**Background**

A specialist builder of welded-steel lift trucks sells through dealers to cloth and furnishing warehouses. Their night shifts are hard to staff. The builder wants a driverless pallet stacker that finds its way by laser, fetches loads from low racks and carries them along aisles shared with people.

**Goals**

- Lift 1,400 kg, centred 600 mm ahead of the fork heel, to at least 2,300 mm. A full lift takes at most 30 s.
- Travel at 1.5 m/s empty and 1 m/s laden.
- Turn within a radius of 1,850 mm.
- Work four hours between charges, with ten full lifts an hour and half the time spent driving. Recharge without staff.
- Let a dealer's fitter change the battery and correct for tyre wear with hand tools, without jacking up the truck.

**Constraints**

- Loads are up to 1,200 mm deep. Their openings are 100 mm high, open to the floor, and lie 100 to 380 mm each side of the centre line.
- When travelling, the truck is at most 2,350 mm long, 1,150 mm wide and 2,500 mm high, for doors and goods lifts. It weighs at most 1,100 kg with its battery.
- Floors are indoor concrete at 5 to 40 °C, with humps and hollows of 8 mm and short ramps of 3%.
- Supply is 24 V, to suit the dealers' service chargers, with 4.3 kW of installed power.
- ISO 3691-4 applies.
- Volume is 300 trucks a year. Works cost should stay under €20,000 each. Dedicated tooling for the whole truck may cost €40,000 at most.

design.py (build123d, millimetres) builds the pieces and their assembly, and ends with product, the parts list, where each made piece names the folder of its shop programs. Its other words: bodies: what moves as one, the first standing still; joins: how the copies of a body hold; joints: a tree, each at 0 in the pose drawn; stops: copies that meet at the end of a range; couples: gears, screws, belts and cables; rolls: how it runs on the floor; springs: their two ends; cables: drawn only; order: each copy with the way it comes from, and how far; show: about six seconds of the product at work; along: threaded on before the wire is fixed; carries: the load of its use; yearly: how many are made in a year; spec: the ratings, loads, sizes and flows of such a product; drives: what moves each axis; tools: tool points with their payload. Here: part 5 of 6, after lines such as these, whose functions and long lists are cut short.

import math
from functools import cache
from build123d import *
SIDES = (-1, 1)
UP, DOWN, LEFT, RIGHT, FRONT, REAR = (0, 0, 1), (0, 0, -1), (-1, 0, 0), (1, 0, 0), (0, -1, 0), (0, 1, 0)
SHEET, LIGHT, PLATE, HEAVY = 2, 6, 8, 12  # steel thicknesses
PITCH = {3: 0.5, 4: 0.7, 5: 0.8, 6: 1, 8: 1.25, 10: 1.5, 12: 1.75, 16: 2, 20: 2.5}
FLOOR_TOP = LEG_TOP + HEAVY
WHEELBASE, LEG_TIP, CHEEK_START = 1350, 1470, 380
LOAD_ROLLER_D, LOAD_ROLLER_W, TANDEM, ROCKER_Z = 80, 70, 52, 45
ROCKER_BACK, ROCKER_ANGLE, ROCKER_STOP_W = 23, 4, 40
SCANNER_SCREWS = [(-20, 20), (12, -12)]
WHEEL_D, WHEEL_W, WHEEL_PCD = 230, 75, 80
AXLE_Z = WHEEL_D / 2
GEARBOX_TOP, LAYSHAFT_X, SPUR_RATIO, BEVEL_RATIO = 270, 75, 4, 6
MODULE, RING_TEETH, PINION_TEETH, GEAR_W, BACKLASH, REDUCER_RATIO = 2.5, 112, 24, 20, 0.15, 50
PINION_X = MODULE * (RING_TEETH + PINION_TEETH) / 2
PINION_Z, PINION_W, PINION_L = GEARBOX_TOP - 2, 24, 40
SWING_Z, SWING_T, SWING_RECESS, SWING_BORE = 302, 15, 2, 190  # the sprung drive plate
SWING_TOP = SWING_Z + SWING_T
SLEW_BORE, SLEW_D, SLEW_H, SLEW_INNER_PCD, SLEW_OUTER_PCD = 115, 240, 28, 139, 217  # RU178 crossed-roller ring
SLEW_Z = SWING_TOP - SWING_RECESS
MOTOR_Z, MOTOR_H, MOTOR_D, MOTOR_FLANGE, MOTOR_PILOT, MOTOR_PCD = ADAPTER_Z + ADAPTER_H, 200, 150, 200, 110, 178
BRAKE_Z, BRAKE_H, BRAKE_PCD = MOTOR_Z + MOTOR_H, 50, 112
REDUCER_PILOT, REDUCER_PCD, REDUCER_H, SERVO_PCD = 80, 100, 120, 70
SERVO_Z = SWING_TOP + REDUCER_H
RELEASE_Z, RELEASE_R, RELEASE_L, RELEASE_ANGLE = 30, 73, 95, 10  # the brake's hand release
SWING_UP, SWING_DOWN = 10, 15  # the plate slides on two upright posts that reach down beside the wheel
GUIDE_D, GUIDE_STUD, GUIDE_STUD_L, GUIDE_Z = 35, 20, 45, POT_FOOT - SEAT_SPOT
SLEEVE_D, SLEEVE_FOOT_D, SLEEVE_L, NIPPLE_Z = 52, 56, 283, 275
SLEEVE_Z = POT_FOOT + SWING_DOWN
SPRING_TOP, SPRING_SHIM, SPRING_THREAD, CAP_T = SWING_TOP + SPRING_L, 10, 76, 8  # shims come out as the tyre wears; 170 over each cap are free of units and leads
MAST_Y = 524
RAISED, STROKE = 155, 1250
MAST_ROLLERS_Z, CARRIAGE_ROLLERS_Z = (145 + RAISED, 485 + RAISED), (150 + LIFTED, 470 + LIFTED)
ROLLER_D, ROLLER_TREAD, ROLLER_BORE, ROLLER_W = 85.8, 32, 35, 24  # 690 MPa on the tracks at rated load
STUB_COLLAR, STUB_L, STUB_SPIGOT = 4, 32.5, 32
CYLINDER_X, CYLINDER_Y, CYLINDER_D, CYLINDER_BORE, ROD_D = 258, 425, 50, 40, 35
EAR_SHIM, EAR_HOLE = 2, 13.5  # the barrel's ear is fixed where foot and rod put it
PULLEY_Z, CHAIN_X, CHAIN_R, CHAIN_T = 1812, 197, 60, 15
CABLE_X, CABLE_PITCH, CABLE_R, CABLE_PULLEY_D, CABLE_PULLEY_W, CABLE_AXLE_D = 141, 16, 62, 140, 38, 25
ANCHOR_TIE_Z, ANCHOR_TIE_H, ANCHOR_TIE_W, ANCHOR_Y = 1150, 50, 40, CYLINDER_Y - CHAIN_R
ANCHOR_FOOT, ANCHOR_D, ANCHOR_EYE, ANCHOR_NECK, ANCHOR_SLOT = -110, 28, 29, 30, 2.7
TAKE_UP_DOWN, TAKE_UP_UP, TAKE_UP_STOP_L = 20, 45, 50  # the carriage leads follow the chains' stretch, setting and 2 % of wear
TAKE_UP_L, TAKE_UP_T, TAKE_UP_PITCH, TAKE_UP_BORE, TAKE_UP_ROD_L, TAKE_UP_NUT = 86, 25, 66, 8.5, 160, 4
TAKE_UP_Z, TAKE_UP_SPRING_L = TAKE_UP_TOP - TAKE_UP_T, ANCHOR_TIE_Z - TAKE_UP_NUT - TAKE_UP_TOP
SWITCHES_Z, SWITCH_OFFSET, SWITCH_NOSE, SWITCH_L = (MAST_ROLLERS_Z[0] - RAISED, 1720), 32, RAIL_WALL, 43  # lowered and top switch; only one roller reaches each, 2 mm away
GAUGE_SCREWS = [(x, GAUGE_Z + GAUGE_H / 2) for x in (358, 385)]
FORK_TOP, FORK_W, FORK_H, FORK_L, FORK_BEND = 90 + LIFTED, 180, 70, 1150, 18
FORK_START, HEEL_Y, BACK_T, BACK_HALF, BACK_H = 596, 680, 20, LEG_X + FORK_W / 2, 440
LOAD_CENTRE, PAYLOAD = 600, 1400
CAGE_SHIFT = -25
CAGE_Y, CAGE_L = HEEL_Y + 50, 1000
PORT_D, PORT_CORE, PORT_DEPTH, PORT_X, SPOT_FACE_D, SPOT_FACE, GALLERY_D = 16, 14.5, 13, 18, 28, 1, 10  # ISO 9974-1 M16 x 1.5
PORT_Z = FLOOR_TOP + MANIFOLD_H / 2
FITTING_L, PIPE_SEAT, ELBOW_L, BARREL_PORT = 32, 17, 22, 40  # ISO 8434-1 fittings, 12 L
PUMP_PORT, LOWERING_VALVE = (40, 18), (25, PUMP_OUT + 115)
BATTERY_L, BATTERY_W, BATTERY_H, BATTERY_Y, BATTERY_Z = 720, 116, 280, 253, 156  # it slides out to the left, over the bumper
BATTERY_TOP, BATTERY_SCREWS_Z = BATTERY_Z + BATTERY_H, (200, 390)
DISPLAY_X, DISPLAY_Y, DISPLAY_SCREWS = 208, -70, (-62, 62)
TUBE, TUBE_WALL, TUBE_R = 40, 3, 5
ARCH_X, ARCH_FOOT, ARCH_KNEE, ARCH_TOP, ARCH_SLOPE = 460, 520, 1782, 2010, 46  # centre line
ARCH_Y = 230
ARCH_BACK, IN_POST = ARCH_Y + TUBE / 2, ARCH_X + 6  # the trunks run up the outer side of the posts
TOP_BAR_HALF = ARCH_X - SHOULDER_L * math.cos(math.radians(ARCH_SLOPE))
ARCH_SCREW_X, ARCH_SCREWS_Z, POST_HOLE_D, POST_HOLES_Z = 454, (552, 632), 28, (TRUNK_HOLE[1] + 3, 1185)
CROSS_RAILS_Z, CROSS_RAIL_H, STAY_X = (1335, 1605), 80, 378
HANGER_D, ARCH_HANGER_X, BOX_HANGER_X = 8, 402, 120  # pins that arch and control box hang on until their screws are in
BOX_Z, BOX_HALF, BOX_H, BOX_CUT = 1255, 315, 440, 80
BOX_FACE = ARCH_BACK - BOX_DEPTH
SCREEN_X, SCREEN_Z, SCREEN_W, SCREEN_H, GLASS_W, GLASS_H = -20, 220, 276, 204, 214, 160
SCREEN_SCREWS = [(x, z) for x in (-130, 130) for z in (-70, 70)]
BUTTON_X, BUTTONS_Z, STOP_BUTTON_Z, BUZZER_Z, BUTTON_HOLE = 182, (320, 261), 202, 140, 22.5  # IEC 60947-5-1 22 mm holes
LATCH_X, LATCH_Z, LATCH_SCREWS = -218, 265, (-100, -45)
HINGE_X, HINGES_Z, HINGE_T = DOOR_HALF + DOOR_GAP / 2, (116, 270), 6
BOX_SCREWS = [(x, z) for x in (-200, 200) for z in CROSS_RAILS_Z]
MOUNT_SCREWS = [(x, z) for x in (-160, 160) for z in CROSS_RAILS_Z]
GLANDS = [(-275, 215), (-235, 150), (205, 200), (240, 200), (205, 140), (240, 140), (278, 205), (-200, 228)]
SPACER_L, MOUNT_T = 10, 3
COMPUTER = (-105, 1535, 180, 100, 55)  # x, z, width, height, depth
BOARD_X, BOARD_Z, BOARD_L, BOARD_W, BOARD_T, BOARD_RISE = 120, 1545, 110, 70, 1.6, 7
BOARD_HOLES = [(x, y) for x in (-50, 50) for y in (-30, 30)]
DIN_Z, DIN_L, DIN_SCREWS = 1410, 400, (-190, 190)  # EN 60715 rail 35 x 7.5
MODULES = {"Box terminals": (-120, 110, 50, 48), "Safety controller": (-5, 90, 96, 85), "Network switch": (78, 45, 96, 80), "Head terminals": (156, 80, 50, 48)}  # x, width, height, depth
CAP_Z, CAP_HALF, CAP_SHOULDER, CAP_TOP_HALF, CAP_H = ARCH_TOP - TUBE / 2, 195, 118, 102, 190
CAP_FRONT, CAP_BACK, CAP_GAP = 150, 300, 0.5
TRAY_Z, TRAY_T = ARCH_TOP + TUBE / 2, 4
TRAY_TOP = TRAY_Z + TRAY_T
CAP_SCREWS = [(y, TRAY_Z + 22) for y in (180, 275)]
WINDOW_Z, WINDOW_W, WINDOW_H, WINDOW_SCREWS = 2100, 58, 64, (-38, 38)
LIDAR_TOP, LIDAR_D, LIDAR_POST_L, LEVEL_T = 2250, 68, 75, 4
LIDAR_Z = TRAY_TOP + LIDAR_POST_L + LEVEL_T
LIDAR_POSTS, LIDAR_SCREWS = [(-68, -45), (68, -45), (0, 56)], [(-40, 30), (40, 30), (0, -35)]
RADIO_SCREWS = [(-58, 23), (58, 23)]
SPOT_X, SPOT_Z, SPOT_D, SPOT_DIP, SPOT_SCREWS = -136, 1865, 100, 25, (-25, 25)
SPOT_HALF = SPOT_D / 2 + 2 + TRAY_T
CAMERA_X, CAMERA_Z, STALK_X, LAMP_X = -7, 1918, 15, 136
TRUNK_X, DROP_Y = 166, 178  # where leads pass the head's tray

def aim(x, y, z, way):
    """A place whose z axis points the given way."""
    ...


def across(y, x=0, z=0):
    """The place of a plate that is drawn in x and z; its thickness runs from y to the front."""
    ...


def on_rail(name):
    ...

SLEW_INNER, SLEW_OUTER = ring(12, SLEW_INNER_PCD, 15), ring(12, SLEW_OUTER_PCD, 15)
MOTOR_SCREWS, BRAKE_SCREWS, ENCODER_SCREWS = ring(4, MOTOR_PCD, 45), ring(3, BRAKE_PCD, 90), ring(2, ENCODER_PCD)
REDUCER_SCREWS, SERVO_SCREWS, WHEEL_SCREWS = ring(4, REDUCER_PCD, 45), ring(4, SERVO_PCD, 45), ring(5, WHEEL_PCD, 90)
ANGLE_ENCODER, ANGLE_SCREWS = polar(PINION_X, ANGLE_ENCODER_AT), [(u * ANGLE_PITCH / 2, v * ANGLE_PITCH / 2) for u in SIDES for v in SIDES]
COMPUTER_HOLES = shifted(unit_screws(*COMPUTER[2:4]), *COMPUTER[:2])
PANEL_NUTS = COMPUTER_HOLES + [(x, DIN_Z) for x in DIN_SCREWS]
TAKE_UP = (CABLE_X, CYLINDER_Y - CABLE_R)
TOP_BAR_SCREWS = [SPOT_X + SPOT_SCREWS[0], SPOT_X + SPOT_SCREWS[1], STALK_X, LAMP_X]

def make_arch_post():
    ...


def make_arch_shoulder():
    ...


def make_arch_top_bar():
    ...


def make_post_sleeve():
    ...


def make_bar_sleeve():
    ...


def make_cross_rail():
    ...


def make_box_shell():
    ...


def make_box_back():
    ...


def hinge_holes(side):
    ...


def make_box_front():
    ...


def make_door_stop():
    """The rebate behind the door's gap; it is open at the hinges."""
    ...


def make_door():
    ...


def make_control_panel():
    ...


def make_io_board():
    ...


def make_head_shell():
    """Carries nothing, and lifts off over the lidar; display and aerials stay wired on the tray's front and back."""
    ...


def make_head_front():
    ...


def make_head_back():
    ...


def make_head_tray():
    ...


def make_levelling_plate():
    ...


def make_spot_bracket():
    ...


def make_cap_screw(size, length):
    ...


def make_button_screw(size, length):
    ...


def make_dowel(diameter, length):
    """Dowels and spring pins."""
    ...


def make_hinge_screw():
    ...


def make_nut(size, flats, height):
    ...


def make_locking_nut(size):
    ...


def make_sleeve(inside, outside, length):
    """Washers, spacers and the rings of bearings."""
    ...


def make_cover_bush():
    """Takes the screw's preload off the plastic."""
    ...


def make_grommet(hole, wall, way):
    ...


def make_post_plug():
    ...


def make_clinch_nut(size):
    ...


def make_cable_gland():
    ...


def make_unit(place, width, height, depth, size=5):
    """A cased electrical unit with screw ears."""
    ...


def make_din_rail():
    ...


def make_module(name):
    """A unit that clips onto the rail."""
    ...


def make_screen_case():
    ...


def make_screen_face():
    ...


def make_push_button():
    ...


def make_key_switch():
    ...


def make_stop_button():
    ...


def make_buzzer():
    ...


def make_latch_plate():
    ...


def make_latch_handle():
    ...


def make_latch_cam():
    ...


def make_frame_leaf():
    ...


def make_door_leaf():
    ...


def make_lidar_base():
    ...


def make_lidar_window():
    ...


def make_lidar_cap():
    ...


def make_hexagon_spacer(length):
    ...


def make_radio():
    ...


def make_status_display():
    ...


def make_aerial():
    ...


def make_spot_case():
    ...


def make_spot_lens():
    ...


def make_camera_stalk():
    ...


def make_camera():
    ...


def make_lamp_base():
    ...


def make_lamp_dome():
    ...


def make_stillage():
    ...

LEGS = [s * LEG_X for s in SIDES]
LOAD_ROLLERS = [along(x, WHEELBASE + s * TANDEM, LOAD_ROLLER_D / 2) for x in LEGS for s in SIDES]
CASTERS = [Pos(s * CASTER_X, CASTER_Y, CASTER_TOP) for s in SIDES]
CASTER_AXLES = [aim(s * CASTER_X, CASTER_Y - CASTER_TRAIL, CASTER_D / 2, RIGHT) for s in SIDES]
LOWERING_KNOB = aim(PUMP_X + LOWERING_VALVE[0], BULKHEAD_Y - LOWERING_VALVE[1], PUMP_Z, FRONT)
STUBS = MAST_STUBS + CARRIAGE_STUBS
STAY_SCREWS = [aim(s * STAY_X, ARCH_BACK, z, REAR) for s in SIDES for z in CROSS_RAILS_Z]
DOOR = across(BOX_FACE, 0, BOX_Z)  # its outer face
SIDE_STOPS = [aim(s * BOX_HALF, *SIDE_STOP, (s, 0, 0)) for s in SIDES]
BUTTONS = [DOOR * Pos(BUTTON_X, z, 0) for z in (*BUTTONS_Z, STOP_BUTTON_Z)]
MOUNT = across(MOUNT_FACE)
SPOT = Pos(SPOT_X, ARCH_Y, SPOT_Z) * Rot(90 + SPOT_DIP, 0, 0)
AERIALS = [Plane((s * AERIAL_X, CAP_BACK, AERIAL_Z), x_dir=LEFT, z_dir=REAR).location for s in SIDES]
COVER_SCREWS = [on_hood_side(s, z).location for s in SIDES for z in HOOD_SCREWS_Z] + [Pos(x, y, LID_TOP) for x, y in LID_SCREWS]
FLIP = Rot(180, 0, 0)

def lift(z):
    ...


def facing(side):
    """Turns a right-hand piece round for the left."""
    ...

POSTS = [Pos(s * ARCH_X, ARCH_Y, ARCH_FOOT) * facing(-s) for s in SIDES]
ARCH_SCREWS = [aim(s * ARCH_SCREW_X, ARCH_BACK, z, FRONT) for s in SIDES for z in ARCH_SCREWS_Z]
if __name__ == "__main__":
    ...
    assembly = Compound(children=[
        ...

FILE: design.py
        *[p * make_cover_bush() for p in COVER_SCREWS],  # Cover bush
        *[p * lift(1) * make_button_screw(6, 12) for p in COVER_SCREWS],  # Cover screw

        *[p * make_arch_post() for p in POSTS],  # Arch post
        *[Pos(s * ARCH_X, ARCH_Y, ARCH_KNEE) * facing(-s) * Rot(0, 90 - ARCH_SLOPE, 0) * make_arch_shoulder() for s in SIDES],  # Arch shoulder
        Pos(-TOP_BAR_HALF, ARCH_Y, ARCH_TOP) * Rot(0, 90, 0) * make_arch_top_bar(),  # Arch top bar-1
        *[Pos(0, ARCH_BACK, z) * make_cross_rail() for z in CROSS_RAILS_Z],  # Cross rail
        *[aim(s * x, y, CROSS_RAILS_Z[1], REAR) * make_dowel(HANGER_D, 2 * PLATE) for x, y in ((ARCH_HANGER_X, ARCH_BACK), (BOX_HANGER_X, ARCH_BACK - PLATE)) for s in SIDES],  # Hanger pin
        *[p * make_post_sleeve() for p in ARCH_SCREWS],  # Post sleeve
        *[Pos(x, ARCH_Y, CAP_Z) * make_bar_sleeve() for x in TOP_BAR_SCREWS],  # Bar sleeve
        *[p * lift(TUBE) * make_cap_screw(8, 50) for p in ARCH_SCREWS],  # Arch screw
        *[p * make_post_plug() for p in POSTS],  # Post plug
        *[p * aim(TUBE / 2, 0, z - ARCH_FOOT, RIGHT) * make_grommet(POST_HOLE_D, TUBE_WALL, 23) for p in POSTS for z in POST_HOLES_Z],  # Post grommet
        *[p * FLIP * make_cap_screw(8, 30) for p in STAY_SCREWS],  # Stay screw
        *[p * lift(PLATE + LIGHT) * make_sleeve(8.4, 16, 1.6) for p in STAY_SCREWS],  # Stay washer
        *[p * lift(PLATE + LIGHT + 1.6) * make_locking_nut(8) for p in STAY_SCREWS],  # Stay nut

        Pos(0, ARCH_BACK, BOX_Z) * make_box_shell(),  # Box shell-1
        Pos(0, ARCH_BACK, BOX_Z) * make_box_back(),  # Box back-1
        DOOR * lift(-SHEET) * make_box_front(),  # Box front-1
        DOOR * lift(-2 * SHEET) * make_door_stop(),  # Door stop-1
        *[aim(x, y, BOX_Z, DOWN) * make_cable_gland() for x, y in GLANDS],  # Cable gland
        *[Pos(x, y, BOX_Z + SHEET) * make_nut(20, 24, 5) for x, y in GLANDS],  # Gland nut
        *[aim(x, ARCH_BACK - SHEET, z, FRONT) * make_cap_screw(6, 10) for x, z in BOX_SCREWS],  # Box screw
        *[aim(x, ARCH_BACK, z, FRONT) * make_sleeve(5, 7.1, SHEET + SPACER_L) for x, z in MOUNT_SCREWS],  # Panel spacer
        MOUNT * lift(-MOUNT_T) * make_control_panel(),  # Control panel-1
        *[MOUNT * Pos(x, z, -MOUNT_T) * FLIP * make_clinch_nut(4) for x, z in PANEL_NUTS],  # Panel nut
        *[MOUNT * Pos(x, z, 0) * make_cap_screw(5, 10) for x, z in MOUNT_SCREWS],  # Mount screw
        MOUNT * Pos(*COMPUTER[:2], 0) * make_unit(MOUNT * Pos(*COMPUTER[:2], 0), *COMPUTER[2:], 4),  # Computer-1
        *[MOUNT * Pos(x, z, 4) * make_cap_screw(4, 10) for x, z in COMPUTER_HOLES],  # Computer screw
        *[MOUNT * Pos(BOARD_X + x, BOARD_Z + z, -MOUNT_T) * make_sleeve(3, 4.2, MOUNT_T + BOARD_RISE) for x, z in BOARD_HOLES],  # Standoff
        MOUNT * Pos(BOARD_X, BOARD_Z, BOARD_RISE) * make_io_board(),  # IO board-1
        *[MOUNT * Pos(BOARD_X + x, BOARD_Z + z, BOARD_RISE + BOARD_T) * make_cap_screw(3, 6) for x, z in BOARD_HOLES],  # Board screw
        MOUNT * Pos(0, DIN_Z, 0) * make_din_rail(),  # DIN rail-1
        *[MOUNT * Pos(x, DIN_Z, 1) * make_button_screw(4, 8) for x in DIN_SCREWS],  # Rail screw
        on_rail("Box terminals") * make_module("Box terminals"),  # Box terminals-1
        on_rail("Safety controller") * make_module("Safety controller"),  # Safety controller-1
        on_rail("Network switch") * make_module("Network switch"),  # Network switch-1
        on_rail("Head terminals") * make_module("Head terminals"),  # Head terminals-1
        DOOR * lift(-SHEET) * make_door(),  # Door-1
        *[DOOR * Pos(HINGE_X, z, HINGE_T) * make_frame_leaf() for z in HINGES_Z],  # Frame leaf
        *[DOOR * Pos(HINGE_X, z, HINGE_T) * make_door_leaf() for z in HINGES_Z],  # Door leaf
        *[DOOR * Pos(x, z, -SHEET) * FLIP * make_clinch_nut(5) for s in SIDES for x, z in hinge_holes(s)],  # Clinch nut
        *[DOOR * Pos(x, z, HINGE_T) * make_hinge_screw() for s in SIDES for x, z in hinge_holes(s)],  # Hinge screw
        DOOR * Pos(LATCH_X, LATCH_Z, 0) * make_latch_plate(),  # Latch plate-1
        DOOR * Pos(LATCH_X, LATCH_Z, 0) * make_latch_handle(),  # Latch handle-1
        DOOR * Pos(LATCH_X, LATCH_Z, 0) * make_latch_cam(),  # Latch cam-1
        DOOR * Pos(LATCH_X, LATCH_Z, -17.1) * FLIP * make_button_screw(5, 8),  # Cam screw-1
        *[DOOR * Pos(LATCH_X, LATCH_Z + z, -SHEET) * FLIP * make_button_screw(4, 6) for z in LATCH_SCREWS],  # Latch screw

        DOOR * Pos(SCREEN_X, SCREEN_Z, 0) * make_screen_case(),  # Screen case-1
        DOOR * Pos(SCREEN_X, SCREEN_Z, 0) * make_screen_face(),  # Screen face-1
        *[DOOR * Pos(SCREEN_X + x, SCREEN_Z + z, -SHEET) * FLIP * make_button_screw(4, 6) for x, z in SCREEN_SCREWS],  # Screen screw
        *[p * make_sleeve(22.3, 50, 1) for p in BUTTONS[:2]],  # Button collar
        BUTTONS[2] * make_sleeve(22.3, 60, 1),  # Stop collar-1
        BUTTONS[0] * lift(1) * make_push_button(),  # Push button-1
        BUTTONS[1] * lift(1) * make_key_switch(),  # Key switch-1
        *[p * make_stop_button() for p in (BUTTONS[2] * lift(1), *SIDE_STOPS)],  # Stop button
        *[p * lift(-SHEET) * FLIP * make_nut(22, 27, 5) for p in BUTTONS + SIDE_STOPS],  # Button nut
        DOOR * Pos(BUTTON_X, BUZZER_Z, 0) * make_buzzer(),  # Buzzer-1
        DOOR * Pos(BUTTON_X, BUZZER_Z, -SHEET) * FLIP * make_nut(12, 18, 6),  # Buzzer nut-1

        make_head_tray(),  # Head tray-1
        *[Pos(x, DROP_Y, TRAY_TOP) * make_grommet(12, TRAY_T, 6) for x in (SPOT_X, CAMERA_X, LAMP_X)],  # Tray grommet
        make_head_shell(),  # Head shell-1
        across(CAP_FRONT + SHEET) * make_head_front(),  # Head front-1
        across(CAP_BACK) * make_head_back(),  # Head back-1
        *[aim(s * CAP_HALF, y, z, (s, 0, 0)) * make_button_screw(4, 8) for s in SIDES for y, z in CAP_SCREWS],  # Head screw
        *[Pos(x, ARCH_Y, TRAY_TOP) * make_cap_screw(6, 55) for x in TOP_BAR_SCREWS],  # Tray screw
        Pos(0, ARCH_Y, TRAY_TOP) * make_radio(),  # Radio-1
        *[Pos(x, ARCH_Y + y, TRAY_TOP + 3) * make_cap_screw(4, 8) for x, y in RADIO_SCREWS],  # Radio screw
        *[Pos(x, ARCH_Y + y, TRAY_TOP) * make_hexagon_spacer(LIDAR_POST_L) for x, y in LIDAR_POSTS],  # Lidar post
        *[aim(x, ARCH_Y + y, TRAY_Z, DOWN) * make_nut(6, 10, 5.2) for x, y in LIDAR_POSTS],  # Post nut
        Pos(0, ARCH_Y, LIDAR_Z - LEVEL_T) * make_levelling_plate(),  # Levelling plate-1
        *[Pos(x, ARCH_Y + y, LIDAR_Z) * make_cap_screw(6, 12) for x, y in LIDAR_POSTS],  # Levelling screw
        Pos(0, ARCH_Y, LIDAR_Z) * make_lidar_base(),  # Lidar base-1
        Pos(0, ARCH_Y, LIDAR_Z) * make_lidar_window(),  # Lidar window-1
        Pos(0, ARCH_Y, LIDAR_Z) * make_lidar_cap(),  # Lidar cap-1
        *[aim(x, ARCH_Y + y, LIDAR_Z - LEVEL_T, DOWN) * make_cap_screw(5, 12) for x, y in LIDAR_SCREWS],  # Lidar screw
        across(CAP_FRONT + SHEET, 0, WINDOW_Z) * make_status_display(),  # Status display-1
        *[aim(x, CAP_FRONT, WINDOW_Z, FRONT) * make_button_screw(4, 12) for x in WINDOW_SCREWS],  # Status screw
        *[p * make_aerial() for p in AERIALS],  # Aerial
        *[p * lift(-SHEET) * FLIP * make_nut(8, 13, 4) for p in AERIALS],  # Aerial nut
        Pos(SPOT_X, ARCH_Y, CAP_Z) * make_spot_bracket(),  # Spot bracket-1
        *[aim(SPOT_X + x, ARCH_Y, CAP_Z - TRAY_T, DOWN) * make_nut(6, 10, 5.2) for x in SPOT_SCREWS],  # Spot nut
        SPOT * make_spot_case(),  # Spot case-1
        SPOT * make_spot_lens(),  # Spot lens-1
        *[aim(SPOT_X + s * SPOT_HALF, ARCH_Y, SPOT_Z, (s, 0, 0)) * make_button_screw(6, 12) for s in SIDES],  # Spot screw
        Pos(STALK_X, ARCH_Y, CAP_Z) * make_camera_stalk(),  # Camera stalk-1
        across(ARCH_Y, CAMERA_X, CAMERA_Z) * make_camera(),  # Camera-1
        Pos(LAMP_X, ARCH_Y, CAP_Z) * make_lamp_base(),  # Lamp base-1
        Pos(LAMP_X, ARCH_Y, CAP_Z) * make_lamp_dome(),  # Lamp dome-1

        Pos(CAGE_SHIFT, CAGE_Y, FORK_TOP) * make_stillage(),  # Stillage-1
    ])


S355, S235, DC01, C45 = "structural steel S355", "mild steel S235", "steel DC01", "steel C45"
BLACK, ORANGE, ZINC = "#26272b paint", "#f57c1f paint", "zinc steel"


def made(material, finish, *names):
    return {name: {"folder": name.lower().replace(" ", "_").replace("-", "_"), "material": material, "finish": finish} for name in names}


def standard(name, *uses):
    return {use: {"bought": name} for use in uses}


def bought(name, finish, grams, *threads, material="steel", **more):
    return {"bought": name, "finish": finish, "material": material, "grams": grams, "threads": [t for group in threads for t in group], **more}


def thread(size, start, end, spots=((0, 0),), plane=Plane.XY, male=False, pitch=None):
    at = lambda u, v, w: [round(c, 3) for c in plane.from_local_coords((u, v, w))]
    return [{"male": male, "d": size, "pitch": pitch or PITCH[size], "from": at(u, v, start), "to": at(u, v, end)} for u, v in spots]


def copies(name, *numbers):
    """Copies by their numbers; one number counts them from the first."""
    return [f"{name}-{k}" for k in (range(1, numbers[0] + 1) if len(numbers) == 1 else numbers)]


def one(*names):
    return [f"{name}-1" for name in names]


def joined(how, firsts, seconds):
    """Joins copy to copy; the shorter list is spread over the longer."""
    count = max(len(firsts), len(seconds))
    return [[firsts[k * len(firsts) // count], seconds[k * len(seconds) // count], how] for k in range(count)]


def put(names, way=None, travel=None):
    return {"put": [names] if isinstance(names, str) else names, **({"from": list(way), "travel": travel} if way else {})}


def each_side(names, travel, inward=False):
    """The first half of the copies comes from the left, the second from the right."""
    half = len(names) // 2
    return [put(names[:half], RIGHT if inward else LEFT, travel), put(names[half:], LEFT if inward else RIGHT, travel)]


def group(name, *steps):
    return {"group": name, "steps": list(steps)}


def hinge(name, on, at, axis, moves=None, **more):
    return {"name": name, "type": "hinge", "on": on, "moves": moves or name, "at": list(at), "axis": list(axis), **more}


GEARBOX = "helical and bevel drive gearbox 24:1 with tapered roller bearings and lip seal"
TRACTION = "AC traction motor 24 V 1.5 kW 3000 rpm"
REDUCER = "planetary reducer 50:1, 90 mm flange"
SERVO = "servo motor 24 V 400 W 3000 rpm with absolute encoder"
SLEWING = "sealed crossed-roller bearing RU178 115 x 240 x 28"
CYLINDER = "single-acting hydraulic cylinder 40/35 x 1250, 16 MPa, with burst valve"
POWER_UNIT = "hydraulic power unit 24 V 2.2 kW, 7.5 L/min, 16 MPa, with 4 L tank, check, relief and proportional lowering valve with manual override"
BRAKE = "spring-applied brake 24 V 30 W 16 N m, with latching hand release and its switch"
STEERING_ENCODER = "safe multiturn absolute encoder 24 V 2 W, PL d, 58 mm with square flange"
CASTER = "heavy swivel caster fork, plate 100 x 84"
MAST_ROLLER = "sealed mast roller bearing 35 x 85.8 x 32"  # picked from graded sizes to suit each rail, drawn alike
PULLEY_BEARING = "double-row ball bearing 3206-2RS 30 x 62 x 23.8"
LIDAR = "360 degree navigation lidar 24 V 10 W"
SCANNER = "safety laser scanner 24 V 4 W"
SCREEN = "10.4 inch touch screen 24 V 8 W"
DOOR_HINGE = "surface hinge 60 x 88"
LATCH = "cabinet handle latch with detent"
BLUE_SPOT = "blue LED spot lamp 24 V 10 W"
GREEN_LAMP = "green LED signal lamp 24 V 2 W"
ALU, PLASTIC = {"material": "aluminium"}, {"material": "ABS"}

PIECES = {
    **made(S355, BLACK, "Deck", "Bulkhead", "Floor", "Rear wall", "Mast gusset", "Leg", "Leg tie", "Mast foot", "Leg cheek", "Leg nose", "Rocker stop", "Arch lug", "Outer rail", "Outer top tie", "Anchor tie", "Anchor arm", "Guard upright", "Guard bar"),
    **made(S355, ORANGE, "Left side plate", "Right side plate"),
    **made(S235, BLACK, "Front skirt", "Side skirt", "Bumper tab", "Caster post", "Caster seat", "Hood strap", "Lid bracket", "Charger box", "Charger cap", "Arch stay", "Cable duct", "Gauge bracket", "Fork conduit", "Battery tray"),
    **made(S235, ORANGE, "Battery hatch"),
    **made(S235, ZINC, "Grip bracket"),
    **made(S235, BLACK, "Bumper tray", "Bumper carrier", "Arch post", "Arch shoulder", "Arch top bar", "Post sleeve", "Bar sleeve", "Cross rail", "Spot bracket", "Head tray"),
    **made(S355, BLACK, "Drive plate", "Guide sleeve", "Inner rail", "Inner tie", "Inner top tie", "Chain keeper", "Rod head", "Roller stub", "Carriage cheek", "Chain bar", "Carriage plate", "Heel plate", "Outer heel plate", "Fork doubler", "Fork", "Fork nose"),
    **made(S355, ZINC, "Rocker plate", "Pinion washer", "Manifold", "Spring cap"),
    **made(C45, ZINC, "Rocker pin"),
    **made(C45, "chrome", "Guide post"),
    **made(C45, "blackened steel", "Roller axle", "Steering hub", "Chain pulley"),
    **made("alloy steel 42CrMo4", "blackened steel", "Ring gear", "Steering pinion", "Left axle", "Right axle", "Chain anchor"),
    **made("aluminium 6061-T6", "aluminium", "Motor adapter", "Power panel", "Control panel", "Levelling plate"),
    **made("spring steel", "blue paint", "Drive spring"),
    **made("acetal (POM)", "black plastic", "Side pad", "Cable pulley"),
    **made("acetal (POM)", "#2fae7c plastic", "Charger plate"),
    **made("copper", "copper", "Contact bar"),
    **made("ABS", "#f57c1f plastic", "Hood", "Lid"),
    **made(DC01, ORANGE, "Box shell", "Box back", "Box front", "Door stop", "Door"),
    **made(DC01, BLACK, "Head shell", "Head front", "Head back"),
    **made("FR4", "green plastic", "IO board"),
    **made(S355, BLACK, "Guide pot", "Guide seat", "Cable keeper"),
    **made(S235, ZINC, "Supply pipe", "Cylinder pipe"),
    **made(C45, "blackened steel", "Encoder pinion"),
    **made("acetal (POM)", "black plastic", "Take-up slider"),
    **made("spring steel", "blackened steel", "Take-up spring"),
    # Screws without a locking nut are set with medium thread locker.
    **standard("ISO4762 M3x6", "Board screw"),
    **standard("ISO4762 M4x8", "Radio screw"),
    **standard("ISO4762 M4x10", "Encoder screw", "Computer screw"),
    **standard("ISO4762 M4x20", "Charger screw"),
    **standard("ISO4762 M5x10", "Mount screw", "Grip screw", "Clip screw"),
    **standard("ISO4762 M5x12", "Unit screw", "Distributor screw", "Lidar screw"),
    **standard("ISO4762 M5x16", "Servo screw", "Gauge screw", "Steering encoder screw"),
    **standard("ISO4762 M6x10", "Box screw"),
    **standard("ISO4762 M6x12", "Levelling screw"),
    **standard("ISO4762 M6x16", "Pinion screw", "Panel screw"),
    **standard("ISO4762 M6x20", "Reducer screw"),
    **standard("ISO4762 M6x35", "Pipe clamp screw"),
    **standard("ISO4762 M6x40", "Wire screw"),
    **standard("ISO4762 M6x50", "Manifold screw"),
    **standard("ISO4762 M6x55", "Tray screw"),
    **standard("ISO4762 M6x60", "Brake screw"),
    **standard("ISO4762 M8x12", "Steering stop"),
    **standard("ISO4762 M8x16", "Caster screw", "Steering dog", "Pump screw"),
    **standard("ISO4762 M8x20", "Carriage stop"),
    **standard("ISO4762 M8x25", "Contact screw", "Motor screw"),
    **standard("ISO4762 M8x30", "Slewing screw", "Stay screw"),
    **standard("ISO4762 M8x55", "Cylinder screw"),
    "Arch screw": {"bought": "ISO4762 M8x50", "finish": ZINC},
    "Bumper screw": {"bought": "ISO4762 M8x16", "finish": ZINC},
    **standard("ISO4762 M8x100", "Hub screw"),
    **standard("ISO4762 M8x160", "Take-up rod"),
    **standard("ISO4762 M10x25", "Wheel screw"),
    **standard("ISO4762 M10x30", "Axle screw"),
    **standard("ISO4017 M12x80", "Spring screw"),
    **standard("ISO4762 M12x80", "Caster axle"),
    **standard("ISO7380 M4x6", "Latch screw", "Screen screw"),
    **standard("ISO7380 M4x8", "Display screw", "Head screw", "Rail screw"),
    **standard("ISO7380 M4x12", "Status screw"),
    **standard("ISO7380 M5x8", "Cam screw"),
    **standard("ISO7380 M5x20", "Scanner screw"),
    **standard("ISO7380 M6x12", "Spot screw", "Cover screw", "Hatch screw"),
    **standard("ISO7380 M8x16", "Battery screw"),
    "Hinge screw": {"bought": "ISO10642 M5x12", "finish": "blackened steel"},
    **standard("ISO4026 M5x8", "Encoder set screw"),
    **standard("ISO4026 M8x25", "Rod screw"),
    **standard("ISO4032 M6", "Wire nut", "Spot nut", "Post nut"),
    **standard("ISO7040 M8", "Stay nut"),
    **standard("ISO7040 M12", "Caster nut"),
    **standard("ISO4032 M16", "Anchor nut"),
    **standard("ISO4032 M20", "Guide nut"),
    **standard("ISO4035 M8", "Take-up nut"),
    **standard("ISO4035 M16", "Anchor lock nut"),
    **standard("ISO4035 M12x1", "Buzzer nut"),
    **standard("ISO4035 M8x0.75", "Aerial nut"),
    **standard("ISO7089 M8", "Contact washer", "Stay washer"),
    **standard("ISO7089 M20", "Guide washer"),
    **standard("ISO2338 6x24", "Hub dowel"),
    **standard("ISO2338 6x40", "Gear dowel"),
    **standard("ISO2338 8x16", "Hanger pin"),
    **standard("DIN6799 5", "Chain clip"),
    **standard("CLINCH M4", "Panel nut"),
    **standard("CLINCH M5", "Clinch nut"),
    **standard("STANDOFF M3x10", "Standoff"),
    **standard("STANDOFF M5x12", "Panel spacer"),
    **standard("BEARING 6204", "Roller bearing inner", "Roller bearing outer"),
    "Roller shim": bought("DIN 988 support washer 20 x 28 x 2", "steel", 5),
    "Roller spacer": bought("bearing spacer 20 x 26 x 42", "steel", 70),
    "Rocker bush": bought("PTFE-lined wrapped bush 20 x 23 x 12", "bronze", 10, material="bronze"),
    "Guide bush": bought("POM-lined wrapped bush with grease pockets 35 x 39 x 30, ISO 3547", "bronze", 45, material="bronze"),
    "Guide wiper": bought("steel-cased rod wiper 35 x 45 x 7", "black rubber", 14, material="rubber NBR"),
    "Grease nipple": bought("DIN 71412 A grease nipple M6 x 1", ZINC, 3, thread(6, 0, -5.5, male=True)),
    "Spring pin": bought("ISO 8752 spring pin 5 x 40", "blackened steel", 4, material="spring steel"),
    "Spring shim": bought("shim washers 13 x 30, a pack of 10 mm", "steel", 45),
    "Cylinder shim": bought("shim washers 8 x 24, a pack of 2 mm", "steel", 6),
    "Cylinder washer": bought("DIN 7349 thick washer 8.4 x 21 x 4", ZINC, 9),
    "Pad shim": bought("shim washers 12 x 24, a pack of 2 mm", "steel", 5),
    "Chain end": bought("LH1034 leaf chain, its last two links", "blackened steel", 55),
    "Chain pin": bought("LH1034 leaf chain, hardened anchor pin", "steel", 8),
    "Contact sleeve": bought("spacer sleeve 8.4 x 12 x 14", "brass", 7, material="brass"),
    "Cable sleeve": bought("glide tube 10 x 12, cut to 50", "black plastic", 2, material="PA6"),
    "Fork grommet": bought("ribbed end bush for a 12 x 1.5 tube", "black rubber", 1, material="rubber EPDM"),
    "Bore circlip": bought("DIN 472 circlip 62 x 2", "blackened steel", 11, material="spring steel"),
    "Cable pulley circlip": bought("DIN 471 circlip 25 x 1.2", "blackened steel", 2, material="spring steel"),
    "Pulley circlip": bought("DIN 471 circlip 30 x 1.5", "blackened steel", 4, material="spring steel"),
    "Roller circlip": bought("DIN 471 circlip 35 x 1.5", "blackened steel", 5, material="spring steel"),
    "Key": bought("DIN 6885 parallel key 6 x 6 x 28", "steel", 8),
    "Cover bush": bought("flanged spacer bush 6.2 x 8 x 3", "blackened steel", 2),
    "Post plug": bought("ribbed tube plug 40 x 40 x 3", "black rubber", 20, material="rubber EPDM"),
    **{f"{place} grommet": bought(f"grommet for a {size} hole", "black rubber", grams, material="rubber EPDM") for place, size, grams in (("Skirt", "10 x 6", 1), ("Tray", "12 x 4", 1), ("Sensor", "12 x 8", 1), ("Post", "28 x 3", 3), ("Deck", "24 x 12", 4), ("Cap", "36 x 4", 5), ("Side", "36 x 8", 6), ("Trunk", "36 x 8", 7))},
    "Cable clip": bought("P-clip for a 6 mm cable", "black plastic", 1, material="PA6"),
    **{name: bought(f"hexagon spacer M6 x {length}, male and female", ZINC, grams, thread(6, 0, -10, male=True), thread(6, length, length - 12)) for name, length, grams in (("Lidar post", LIDAR_POST_L, 50), ("Take-up stop", TAKE_UP_STOP_L, 33))},
    "Lead gland": bought("cable gland M16 x 1.5 with long thread, for 5 to 10 mm", "black plastic", 7, thread(16, 0, -15, male=True, pitch=1.5), material="PA6"),
    **dict.fromkeys(("Cable gland", "Motor gland"), bought("cable gland M20 x 1.5", "nickel", 25, thread(20, 0, -9, male=True, pitch=1.5), material="brass")),
    **dict.fromkeys(("Gland nut", "Motor gland nut"), bought("gland lock nut M20 x 1.5", "nickel", 7, thread(20, 0, 5, pitch=1.5), material="brass")),
    "Button nut": bought("panel lock nut M22 x 1", "nickel", 8, thread(22, 0, 5, pitch=1), material="brass"),
    **{name: bought(f"{kind} M16 x 1.5 with NBR face seal, ISO 9974", ZINC, grams, thread(PORT_D, 0, -10, male=True, pitch=1.5)) for name, kind, grams in (("Pipe fitting", "straight cutting-ring fitting 12 L, stud", 70), ("Pipe elbow", "adjustable cutting-ring elbow 12 L, stud", 125), ("Port plug", "screw plug", 25))},
    "Pipe clamp": bought("DIN 3015-1 pipe clamp 12 mm, one half", "black plastic", 8, material="PP"),
    "Pressure sensor": bought("pressure sensor 25 MPa, 24 V, M16 x 1.5 with NBR face seal, ISO 9974", "steel", 110, thread(16, 0, -10, male=True, pitch=1.5)),
    "Load roller": bought("load roller 80 x 70, polyurethane on a steel hub", "#8a6a55 plastic", 950),
    "Drive wheel": bought("drive wheel 230 x 75, polyurethane on a steel rim", "#8a6a55 plastic", 7500),
    "Caster tube": bought("axle tube 12 x 20 x 54", ZINC, 80),
    "Caster plate": bought(CASTER, ZINC, 600),
    "Caster fork": bought(CASTER, ZINC, 650),
    "Caster wheel": bought("wheel 125 x 50 with ball bearings, polyurethane on iron", "#a08878 plastic", 1500),
    "Gearbox case": bought(GEARBOX, "dark grey paint", 11000, thread(8, GEARBOX_TOP, GEARBOX_TOP - 15, SLEW_INNER), material="cast iron"),
    "Gearbox input": bought(GEARBOX, "steel", 360),
    "Gearbox layshaft": bought(GEARBOX, "steel", 1300),
    "Gearbox output": bought(GEARBOX, "steel", 2800, thread(10, 6, 20.5, WHEEL_SCREWS)),
    "Traction stator": bought(TRACTION, "aluminium", 12000, thread(6, MOTOR_H, MOTOR_H - 14, BRAKE_SCREWS), **ALU),
    "Traction rotor": bought(TRACTION, "steel", 6500),
    "Brake": bought(BRAKE, ZINC, 3200, thread(4, BRAKE_H, BRAKE_H - 10, ENCODER_SCREWS)),
    "Brake lever": bought(BRAKE, ZINC, 170),
    "Motor encoder": bought("safe sine-cosine hollow-shaft encoder 24 V, PL d", "black plastic", 220, **ALU),
    "Steering encoder": bought(STEERING_ENCODER, "aluminium", 380, **ALU),
    "Steering encoder shaft": bought(STEERING_ENCODER, "steel", 36),
    "Slewing inner ring": bought(SLEWING, "steel", 3000),
    "Slewing outer ring": bought(SLEWING, "steel", 3800),
    "Reducer case": bought(REDUCER, "aluminium", 2000, thread(5, REDUCER_H, REDUCER_H - 12, SERVO_SCREWS)),
    "Reducer output": bought(REDUCER, "steel", 750, thread(6, PINION_Z + 1 - SWING_TOP, PINION_Z + 17 - SWING_TOP)),
    "Reducer input": bought(REDUCER, "steel", 230),
    "Servo stator": bought(SERVO, "black paint", 1050, **ALU),
    "Servo rotor": bought(SERVO, "steel", 450),
    "Steering switch": bought("inductive switch M12 x 1 x 45, 24 V, 4 mm range", "nickel", 30, thread(12, 0, -SWING_T - 2, male=True, pitch=1), material="brass"),
    "Mast switch": bought("inductive switch M12 x 1 x 43, 24 V, 4 mm range", "nickel", 28, thread(12, 0, -SWITCH_NOSE, male=True, pitch=1), material="brass"),
    "Tip sensor": bought("photoelectric sensor M18 x 1, 24 V", "nickel", 50, thread(18, 0, 0.5 - PLATE, male=True, pitch=1), material="brass"),
    "Heel sensor": bought("distance sensor M18 x 1, 24 V", "nickel", 50, thread(18, 0, 1 - BACK_T, male=True, pitch=1), material="brass"),
    "Cylinder barrel": bought(CYLINDER, BLACK, 9000, thread(8, 40 - EAR_SHIM, 27 - EAR_SHIM, [(0, ANCHOR_TIE_Z + ANCHOR_TIE_H / 2 - FLOOR_TOP)], Plane.XZ), *[thread(PORT_D, s * BARREL_PORT, s * (BARREL_PORT - PORT_DEPTH), [(0, PORT_Z - FLOOR_TOP)], Plane.YZ, pitch=1.5) for s in SIDES]),
    "Cylinder rod": bought(CYLINDER, "chrome", 11400),
    "Valve block": bought(POWER_UNIT, "aluminium", 5000, thread(PORT_D, 0, PORT_DEPTH, [PUMP_PORT], Plane.XZ, pitch=1.5), **ALU),
    "Lowering knob": bought(POWER_UNIT, "red paint", 20, **ALU),
    "Pump motor": bought(POWER_UNIT, "black paint", 9500),
    "Oil tank": bought(POWER_UNIT, "white plastic", 550, material="HDPE"),
    "Mast roller inner": bought(MAST_ROLLER, "steel", 190),
    "Mast roller outer": bought(MAST_ROLLER, "steel", 950),
    "Pulley bearing inner": bought(PULLEY_BEARING, "steel", 110),
    "Pulley bearing outer": bought(PULLEY_BEARING, "steel", 190),
    "Battery": bought("lithium iron phosphate battery 24 V 200 Ah with protection, fuse, thermistors, CAN bus and wake-up by charger", "dark grey paint", 55000, thread(8, 0, 14, [(0, z - BATTERY_Z) for z in BATTERY_SCREWS_Z], Plane.YZ)),
    "Traction controller": bought("AC traction controller 24 V 250 A, CANopen", "black plastic", 1700, **ALU),
    "Pump controller": bought("pump motor controller 24 V 200 A with proportional valve output", "black plastic", 900, **ALU),
    "Chassis terminals": bought("fused distribution box 24 V 20 A", "grey plastic", 250, **PLASTIC),
    "Steering drive": bought("servo drive 24 V 60 A peak, CANopen", "blue paint", 450, **ALU),
    "Converter": bought("isolated DC converter 24 V to 24 V 200 W with remote on/off", "aluminium", 550, **ALU),
    "Negative bar": bought("covered bus bar 250 A with four M8 studs", "black plastic", 160, **PLASTIC),
    "Speed monitor": bought("safe speed, direction and position monitor for two encoders 24 V 3 W, PL d, with encoder output", "yellow plastic", 200, **PLASTIC),
    **dict.fromkeys(("Contactor", "Second contactor"), bought("main contactor 24 V 250 A with mirror contact", "black plastic", 600, **PLASTIC)),
    "Precharge relay": bought("precharge relay 24 V with 10 ohm 50 W resistor", "black plastic", 90, **PLASTIC),
    "Main fuse": bought("fuse holder with slow 175 A fuse", "black plastic", 150, **PLASTIC),
    "Branch fuses": bought("three-way fuse holder with 2 A, 15 A and 40 A fuses", "black plastic", 80, **PLASTIC),
    "Battery plug": bought("keyed battery plug and socket 175 A", "red plastic", 300, **PLASTIC),
    "Scanner": bought(SCANNER, "black plastic", 250, thread(5, 0, -10, SCANNER_SCREWS), **ALU),
    "Scanner case screw": bought(SCANNER, ZINC, 1),
    "Safety edge": bought("pressure-sensitive safety edge 25 x 40, self-adhesive", "#3a3836 rubber", 1100, material="rubber EPDM"),
    "Battery display": bought("battery gauge 24 V, CAN bus", "black plastic", 90, thread(4, 0, 6.5, [(x, 0) for x in DISPLAY_SCREWS]), **PLASTIC),
    "Height encoder": bought("two-channel draw-wire encoder 2.5 m, 24 V", "black paint", 700, thread(5, 0, 12, GAUGE_SCREWS, Plane.XZ), **ALU),
    "Distributor": bought("four-way M12 sensor distributor", "black plastic", 90, **PLASTIC),
    "Computer": bought("fanless navigation computer 24 V 30 W", "aluminium", 1100, **ALU),
    "DIN rail": bought("EN 60715 rail 35 x 7.5 x 400", ZINC, 140),
    "Box terminals": bought("clip-on double-deck terminal strip, 40 ways", "grey plastic", 280, **PLASTIC),
    "Head terminals": bought("clip-on double-deck terminal strip, 30 ways", "grey plastic", 210, **PLASTIC),
    "Safety controller": bought("clip-on two-channel safety controller 24 V 6 W with 24 safe inputs, safe bus and four safe 2 A outputs", "yellow plastic", 450, **PLASTIC),
    "Network switch": bought("clip-on Ethernet switch 24 V 4 W", "blue plastic", 300, **PLASTIC),
    "Frame leaf": bought(DOOR_HINGE, "black paint", 90, material="zinc"),
    "Door leaf": bought(DOOR_HINGE, "black paint", 85, material="zinc"),
    "Latch plate": bought(LATCH, "chrome", 180, thread(4, 0, 6, [(0, z) for z in LATCH_SCREWS]), material="zinc"),
    "Latch handle": bought(LATCH, "chrome", 110, thread(5, -17, -7), material="zinc"),
    "Latch cam": bought("cranked latch cam for a 7 mm square", ZINC, 30),
    "Screen case": bought(SCREEN, "#b8b8c0 plastic", 1000, thread(4, 0, 5, SCREEN_SCREWS), **PLASTIC),
    "Screen face": bought(SCREEN, "#6f7694 plastic", 90, material="PC"),
    "Button collar": bought("legend collar 22 x 50", "#e8c88a plastic", 2, **PLASTIC),
    "Stop collar": bought("emergency stop collar 22 x 60", "yellow plastic", 3, **PLASTIC),
    "Push button": bought("22 mm push button 24 V", "steel", 45, thread(22, 0, -20, male=True, pitch=1)),
    "Key switch": bought("22 mm key switch 24 V, off, automatic and manual, with two separate contacts", "black plastic", 60, thread(22, 0, -20, male=True, pitch=1), **PLASTIC),
    "Stop button": bought("22 mm emergency stop button, two channels", "red plastic", 55, thread(22, 0, -20, male=True, pitch=1), **PLASTIC),
    "Buzzer": bought("12 mm panel buzzer 24 V", "black plastic", 10, thread(12, 0, -15, male=True, pitch=1), **PLASTIC),
    "Radio": bought("Wi-Fi client with head distributor 24 V 6 W", "aluminium", 380, **ALU),
    "Lidar base": bought(LIDAR, "black paint", 620, thread(5, 0, 10, LIDAR_SCREWS), **ALU),
    "Lidar window": bought(LIDAR, "#b01840 plastic", 150, material="acrylic"),
    "Lidar cap": bought(LIDAR, "#401820 plastic", 30, **PLASTIC),
    "Status display": bought("LED status display 24 V 3 W", "#e8ecff plastic", 80, thread(4, 0, -12, [(x, 0) for x in WINDOW_SCREWS]), **PLASTIC),
    "Aerial": bought("Wi-Fi aerial with bulkhead socket", "black plastic", 20, thread(8, 0, -10, male=True, pitch=0.75), **PLASTIC),
    "Spot case": bought(BLUE_SPOT, "black paint", 520, *[thread(6, s * (SPOT_D / 2 + 2), s * (SPOT_D / 2 - 10), plane=Plane.YZ) for s in SIDES], **ALU),
    "Spot lens": bought(BLUE_SPOT, "#4a55ff plastic", 30, material="PC"),
    "Camera stalk": bought("ball mount with clamp lever, M6", "black paint", 70, thread(6, 0, -14), thread(6, CAMERA_Z + 21 - CAP_Z, CAMERA_Z + 14 - CAP_Z, male=True), **ALU),
    "Camera": bought("depth camera 24 V 4 W", "grey paint", 160, thread(6, -21, -12, [(STALK_X - CAMERA_X, 0)], Plane.XZ), **ALU),
    "Lamp base": bought(GREEN_LAMP, "grey plastic", 50, thread(6, 0, -14), **PLASTIC),
    "Lamp dome": bought(GREEN_LAMP, "#35e8a0 plastic", 30, material="PC"),
    "Stillage": bought("stackable tubular stillage for cloth rolls", "#9a9aa2 paint", 60000, prop=True),
}
PIECES["Chain anchor"]["threads"] = thread(16, ANCHOR_FOOT, -8, male=True)
PIECES["Guide post"]["threads"] = thread(GUIDE_STUD, -GUIDE_STUD_L, -8, male=True) + thread(12, SPRING_TOP - SPRING_SHIM - GUIDE_Z, SPRING_TOP - SPRING_SHIM - GUIDE_Z - SPRING_THREAD)

SIDE_NAMES = ("left", "right")
SIDE_PLATES = one("Left side plate", "Right side plate")
AXLES = one("Left axle", "Right axle")
HEEL_PLATES = ["Outer heel plate-1", "Heel plate-1", "Heel plate-2", "Outer heel plate-2"]
on_stubs = lambda *numbers: [c for name in ("Roller stub", "Mast roller inner", "Roller circlip", "Pad shim", "Side pad") for c in copies(name, *numbers)]
on_anchors = lambda *numbers: [c for name in ("Chain anchor", "Anchor nut", "Anchor lock nut", "Chain end", "Chain pin", "Chain clip") for c in copies(name, *numbers)]

BODIES = {
    "chassis": one("Deck"),
    "drive plate": one("Drive plate", "Slewing outer ring", "Reducer case", "Servo stator", "Steering encoder") + copies("Steering encoder screw", 4) + copies("Guide sleeve", 2) + copies("Guide bush", 4) + copies("Guide wiper", 4) + copies("Grease nipple", 2) + copies("Slewing screw", len(SLEW_OUTER)) + copies("Steering stop", 2) + copies("Steering switch", 2) + copies("Reducer screw", 4) + copies("Servo screw", 4),
    "steering": one("Slewing inner ring", "Gearbox case", "Ring gear", "Steering dog", "Steering hub", "Gear dowel", "Hub dowel", "Motor adapter", "Traction stator", "Brake", "Motor encoder") + copies("Hub screw", len(SLEW_INNER)) + copies("Motor screw", 4) + copies("Brake screw", 3) + copies("Encoder screw", 2),
    "wheel": one("Gearbox output", "Drive wheel") + copies("Wheel screw", 5),
    "layshaft": one("Gearbox layshaft"),
    "traction rotor": one("Gearbox input", "Traction rotor"),
    "pinion": one("Reducer output", "Key", "Steering pinion", "Pinion washer", "Pinion screw"),
    "servo rotor": one("Reducer input", "Servo rotor"),
    "encoder pinion": one("Steering encoder shaft", "Encoder pinion", "Encoder set screw"),
    "brake release": one("Brake lever"),
    "lowering knob": one("Lowering knob"),
    "take-up": one("Take-up slider") + copies("Lead gland", 1, 2),
    **{f"{side} caster": [f"Caster fork-{k}", f"Caster axle-{k}", f"Caster tube-{k}", f"Caster nut-{k}"] for k, side in enumerate(SIDE_NAMES, 1)},
    **{f"{side} caster wheel": [f"Caster wheel-{k}"] for k, side in enumerate(SIDE_NAMES, 1)},
    **{f"{side} rocker": [c for name in ("Rocker plate", "Rocker bush", "Roller axle", "Roller spacer") for c in copies(name, 2 * k - 1, 2 * k)] + [c for name in ("Roller shim", "Roller bearing inner", "Spring pin") for c in copies(name, *range(4 * k - 3, 4 * k + 1))] for k, side in enumerate(SIDE_NAMES, 1)},
    **{f"load roller {k}": [f"Load roller-{k}", *copies("Roller bearing outer", 2 * k - 1, 2 * k)] for k in range(1, 5)},
    "inner mast": copies("Inner rail", 2) + copies("Inner tie", 2) + copies("Chain keeper", 2) + copies("Rod head", 2) + copies("Cylinder rod", 2) + copies("Rod screw", 2) + copies("Carriage stop", 2) + AXLES + copies("Axle screw", 2) + copies("Pulley bearing inner", 2) + copies("Pulley circlip", 2) + one("Inner top tie", "Cable keeper", "Cable pulley circlip", "Wire screw", "Wire nut") + on_stubs(1, 2, 3, 4),
    "carriage": copies("Carriage cheek", 2) + HEEL_PLATES + copies("Fork", 2) + copies("Fork doubler", 2) + copies("Fork nose", 2) + copies("Fork conduit", 2) + copies("Fork grommet", 4) + copies("Lead gland", 3, 4) + copies("Tip sensor", 2) + copies("Heel sensor", 2) + copies("Distributor screw", 2) + one("Chain bar", "Carriage plate", "Distributor") + on_anchors(3, 4) + on_stubs(5, 6, 7, 8),
    "load": one("Stillage"),
    **{f"mast roller {k}": [f"Mast roller outer-{k}"] for k in range(1, 9)},
    **{f"{side} pulley": [f"Chain pulley-{k}", f"Pulley bearing outer-{k}", f"Bore circlip-{k}"] for k, side in enumerate(SIDE_NAMES, 1)},
    "cable pulley": one("Cable pulley"),
    "door": one("Door", "Latch plate", "Screen case", "Screen face", "Push button", "Key switch", "Stop collar", "Stop button", "Buzzer", "Buzzer nut") + copies("Door leaf", 2) + copies("Clinch nut", 4) + copies("Hinge screw", 4) + copies("Latch screw", 2) + copies("Screen screw", 4) + copies("Button collar", 2) + copies("Button nut", 3),
    "latch": one("Latch handle", "Latch cam", "Cam screw"),
}

WELDS = [  # MIG fillets on the frames, TIG on the sheet boxes, projection welds on the guard
    (copies("Leg", 2), one("Floor")), (copies("Leg cheek", 4), copies("Leg", 2)), (copies("Leg cheek", 4), copies("Leg nose", 2)), (copies("Leg cheek", 4), copies("Rocker stop", 2)),
    (copies("Mast foot", 2), copies("Leg cheek", 1, 4)), (one("Leg tie"), copies("Leg cheek", 2, 3)), (copies("Leg cheek", 4) + copies("Mast foot", 2) + one("Leg tie"), one("Floor")),
    (one("Bulkhead"), one("Floor", "Deck")), (one("Bulkhead"), copies("Leg", 2)), (one("Rear wall"), one("Floor")),
    *[(SIDE_PLATES, one(name)) for name in ("Floor", "Bulkhead", "Rear wall", "Deck", "Battery tray")],
    (copies("Outer rail", 2), one("Floor")), (copies("Mast gusset", 2), copies("Outer rail", 2)), (copies("Mast gusset", 2), one("Rear wall")), (copies("Mast gusset", 2), one("Floor")),
    (copies("Outer rail", 2), one("Outer top tie")), (copies("Anchor arm", 2), copies("Outer rail", 2)), (copies("Anchor arm", 2), one("Anchor tie")), (copies("Arch stay", 4), copies("Outer rail", 2)),
    (copies("Guard upright", 5), one("Anchor tie")), *[([bar], copies("Guard upright", 5)) for bar in copies("Guard bar", 2)],
    (one("Cable duct", "Gauge bracket"), ["Outer rail-2"]),
    (one("Front skirt") + copies("Side skirt", 2) + copies("Caster post", 2) + copies("Hood strap", 2), one("Deck")),
    (copies("Side skirt", 2), one("Bulkhead")), (copies("Caster seat", 2), copies("Caster post", 2)), (copies("Guide pot", 2), one("Deck")), (copies("Guide seat", 2), copies("Guide pot", 2)),
    (copies("Bumper tab", 1, 3), one("Front skirt")), (copies("Bumper tab", 2, 4), copies("Side skirt", 2)),
    (copies("Lid bracket", 4), SIDE_PLATES), (copies("Arch lug", 2), SIDE_PLATES), (one("Charger box"), one("Right side plate", "Charger cap")),
    (one("Bumper tray"), one("Bumper carrier")), (copies("Guide sleeve", 2), one("Drive plate")),
    *[([tie], copies("Inner rail", 2)) for tie in copies("Inner tie", 2) + one("Inner top tie")], (copies("Rod head", 2), copies("Inner rail", 2)), (copies("Rod head", 2) + copies("Chain keeper", 2) + one("Cable keeper"), one("Inner top tie")),
    (copies("Roller stub", 8), copies("Inner rail", 2) + copies("Carriage cheek", 2)),
    (copies("Carriage cheek", 2), one("Chain bar")), (copies("Carriage cheek", 2) + HEEL_PLATES + copies("Fork", 2), one("Carriage plate")), (HEEL_PLATES, copies("Fork", 2)), (copies("Fork doubler", 2), copies("Fork", 2)), (copies("Fork nose", 2), copies("Fork", 2)), (copies("Fork conduit", 2), copies("Fork", 2)),
    (copies("Post sleeve", 4), copies("Arch post", 2)), (copies("Bar sleeve", 4), one("Arch top bar")), (copies("Arch post", 2), copies("Arch shoulder", 2)), (copies("Arch shoulder", 2), one("Arch top bar")), *[([rail], copies("Arch post", 2)) for rail in copies("Cross rail", 2)],
    (one("Box shell"), one("Box back", "Box front")), (one("Box front"), one("Door stop", "Box back")), (one("Head tray"), one("Head front", "Head back")),
]
PRESS_FITS = [
    (copies("Spring pin", 10), copies("Rocker plate", 1, 2, 1, 2, 3, 4, 3, 4) + copies("Leg cheek", 2, 4)), (copies("Spring pin", 8), copies("Roller axle", 4)), (copies("Spring pin", 9, 10), copies("Rocker pin", 2)),
    (copies("Rocker bush", 4), copies("Rocker plate", 4)), (copies("Roller bearing outer", 8), copies("Load roller", 4)),
    (one("Gear dowel", "Hub dowel"), one("Gearbox case", "Steering hub")), (copies("Hanger pin", 4), ["Cross rail-2"]), (copies("Panel spacer", 4), one("Box back")),
    (copies("Guide bush", 4), copies("Guide sleeve", 2)), (copies("Guide wiper", 4), copies("Guide sleeve", 2)), (copies("Side pad", 8), copies("Roller stub", 8)), (copies("Pulley bearing outer", 2), copies("Chain pulley", 2)),
    (copies("Clinch nut", 8), one("Door", "Box front")), (copies("Standoff", 4) + copies("Panel nut", len(PANEL_NUTS)), one("Control panel")),
    (copies("Post plug", 2), copies("Arch post", 2)), (copies("Fork grommet", 4), 2 * copies("Fork conduit", 2)), (copies("Cable sleeve", 2), one("Anchor tie")),  # held by their ribs or oversize
    (one("Gearbox input"), one("Traction rotor")),  # up to the shaft's shoulder; the flat backs up the fit
]
JOINS = [
    *[join for firsts, seconds in WELDS for join in joined("weld", firsts, seconds)],
    *[join for firsts, seconds in PRESS_FITS for join in joined("press", firsts, seconds)],
    *joined("snap", copies("Bore circlip", 2) + copies("Roller circlip", 8) + copies("Pulley circlip", 2) + one("Cable pulley circlip"), copies("Chain pulley", 2) + copies("Roller stub", 8) + AXLES + one("Right axle")),
    *joined("snap", copies("Chain clip", 4), copies("Chain pin", 4)),
    *joined("linked", copies("Chain end", 4), copies("Chain pin", 4)),
    *joined("clamp", one(*MODULES), one("DIN rail")),  # by their spring feet
    *joined("clamp", copies("Pipe clamp", 4), one("Supply pipe")),
    *joined("crimp", copies("Pipe fitting", 2) + copies("Pipe elbow", 4), 2 * one("Supply pipe") + copies("Cylinder pipe", 1, 1, 2, 2)),  # each union nut swages its cutting ring onto the pipe
    ["Safety edge-1", "Bumper carrier-1", "glue"],
]

JOINTS = [
    {"name": "suspension", "type": "slide", "on": "chassis", "moves": "drive plate", "at": [0, 0, SLEEVE_Z + SLEEVE_L / 2], "axis": list(UP), "range": [-SWING_DOWN, SWING_UP]},
    hinge("steering", "drive plate", (0, 0, SLEW_Z + SLEW_H / 2), UP, range=[-90, 90]),
    hinge("traction", "steering", (0, 0, AXLE_Z), LEFT, "wheel"),
    hinge("layshaft", "steering", (LAYSHAFT_X, 0, WHEEL_D), UP),
    hinge("traction rotor", "steering", (0, 0, MOTOR_Z), UP),
    hinge("pinion", "drive plate", (PINION_X, 0, SWING_TOP), UP),
    hinge("servo rotor", "drive plate", (PINION_X, 0, SERVO_Z), UP),
    hinge("encoder pinion", "drive plate", (*ANGLE_ENCODER, SWING_TOP), UP),
    hinge("brake release", "steering", (0, 0, BRAKE_Z + RELEASE_Z), REAR, range=[0, RELEASE_ANGLE], holds_by=one("Brake lever", "Brake")),
    hinge("lowering knob", "chassis", LOWERING_KNOB.position, FRONT, range=[0, 90], holds_by=one("Lowering knob", "Valve block")),
    {"name": "take-up", "type": "slide", "on": "chassis", "moves": "take-up", "at": [*TAKE_UP, TAKE_UP_Z + TAKE_UP_T / 2], "axis": list(UP), "range": [-TAKE_UP_DOWN, TAKE_UP_UP], "holds_by": "load"},  # it hangs on the carriage leads
    *[hinge(f"{side} caster", "chassis", (p * lift(-16)).position, UP) for side, p in zip(SIDE_NAMES, CASTERS)],
    *[hinge(f"{side} caster wheel", f"{side} caster", p.position, LEFT) for side, p in zip(SIDE_NAMES, CASTER_AXLES)],
    *[hinge(f"{side} rocker", "chassis", (x, WHEELBASE, ROCKER_Z), RIGHT, range=[-ROCKER_ANGLE, ROCKER_ANGLE]) for side, x in zip(SIDE_NAMES, LEGS)],
    *[hinge(f"load roller {k + 1}", f"{SIDE_NAMES[k // 2]} rocker", p.position, LEFT) for k, p in enumerate(LOAD_ROLLERS)],
    {"name": "mast", "type": "slide", "on": "chassis", "moves": "inner mast", "at": [0, MAST_Y, MAST_ROLLERS_Z[0]], "axis": list(UP), "range": [-RAISED, STROKE - RAISED]},
    {"name": "carriage", "type": "slide", "on": "inner mast", "moves": "carriage", "at": [0, MAST_Y, CARRIAGE_ROLLERS_Z[0]], "axis": list(UP), "range": [-RAISED, STROKE - RAISED]},
    {"name": "load", "type": "slide", "on": "carriage", "moves": "load", "at": [0, HEEL_Y + LOAD_CENTRE, FORK_TOP], "axis": list(UP), "range": [0, 100], "loose": True},  # the stillage only stands on the forks
    *[hinge(f"mast roller {k + 1}", "inner mast" if k < 4 else "carriage", (p * lift(STUB_COLLAR + ROLLER_W / 2)).position, RIGHT) for k, p in enumerate(STUBS)],
    *[hinge(f"{side} pulley", "inner mast", (s * CHAIN_X, CYLINDER_Y, PULLEY_Z), RIGHT) for side, s in zip(SIDE_NAMES, SIDES)],
    hinge("cable pulley", "inner mast", (CABLE_X, CYLINDER_Y, PULLEY_Z), RIGHT),
    hinge("door", "chassis", (HINGE_X, BOX_FACE - HINGE_T, BOX_Z + BOX_H / 2), UP, range=[0, 180], after={"latch": 90}, holds_by="hand"),
    hinge("latch", "door", (LATCH_X, BOX_FACE, BOX_Z + LATCH_Z), FRONT, range=[0, 90], holds_by=one("Latch handle", "Latch plate")),
]

COUPLES = [
    {"follows": "layshaft", "drive": "traction", "ratio": BEVEL_RATIO, "between": one("Gearbox layshaft", "Gearbox output"), "unit": True},
    {"follows": "traction rotor", "drive": "layshaft", "ratio": -SPUR_RATIO, "between": one("Gearbox input", "Gearbox layshaft"), "unit": True},
    {"follows": "pinion", "drive": "steering", "ratio": -RING_TEETH / PINION_TEETH, "between": one("Steering pinion", "Ring gear")},
    {"follows": "encoder pinion", "drive": "steering", "ratio": -RING_TEETH / PINION_TEETH, "between": one("Encoder pinion", "Ring gear")},
    {"follows": "servo rotor", "drive": "pinion", "ratio": REDUCER_RATIO, "between": one("Reducer input", "Reducer output"), "unit": True},
    {"follows": "carriage", "drive": "mast", "ratio": 1, "cable": True},
]
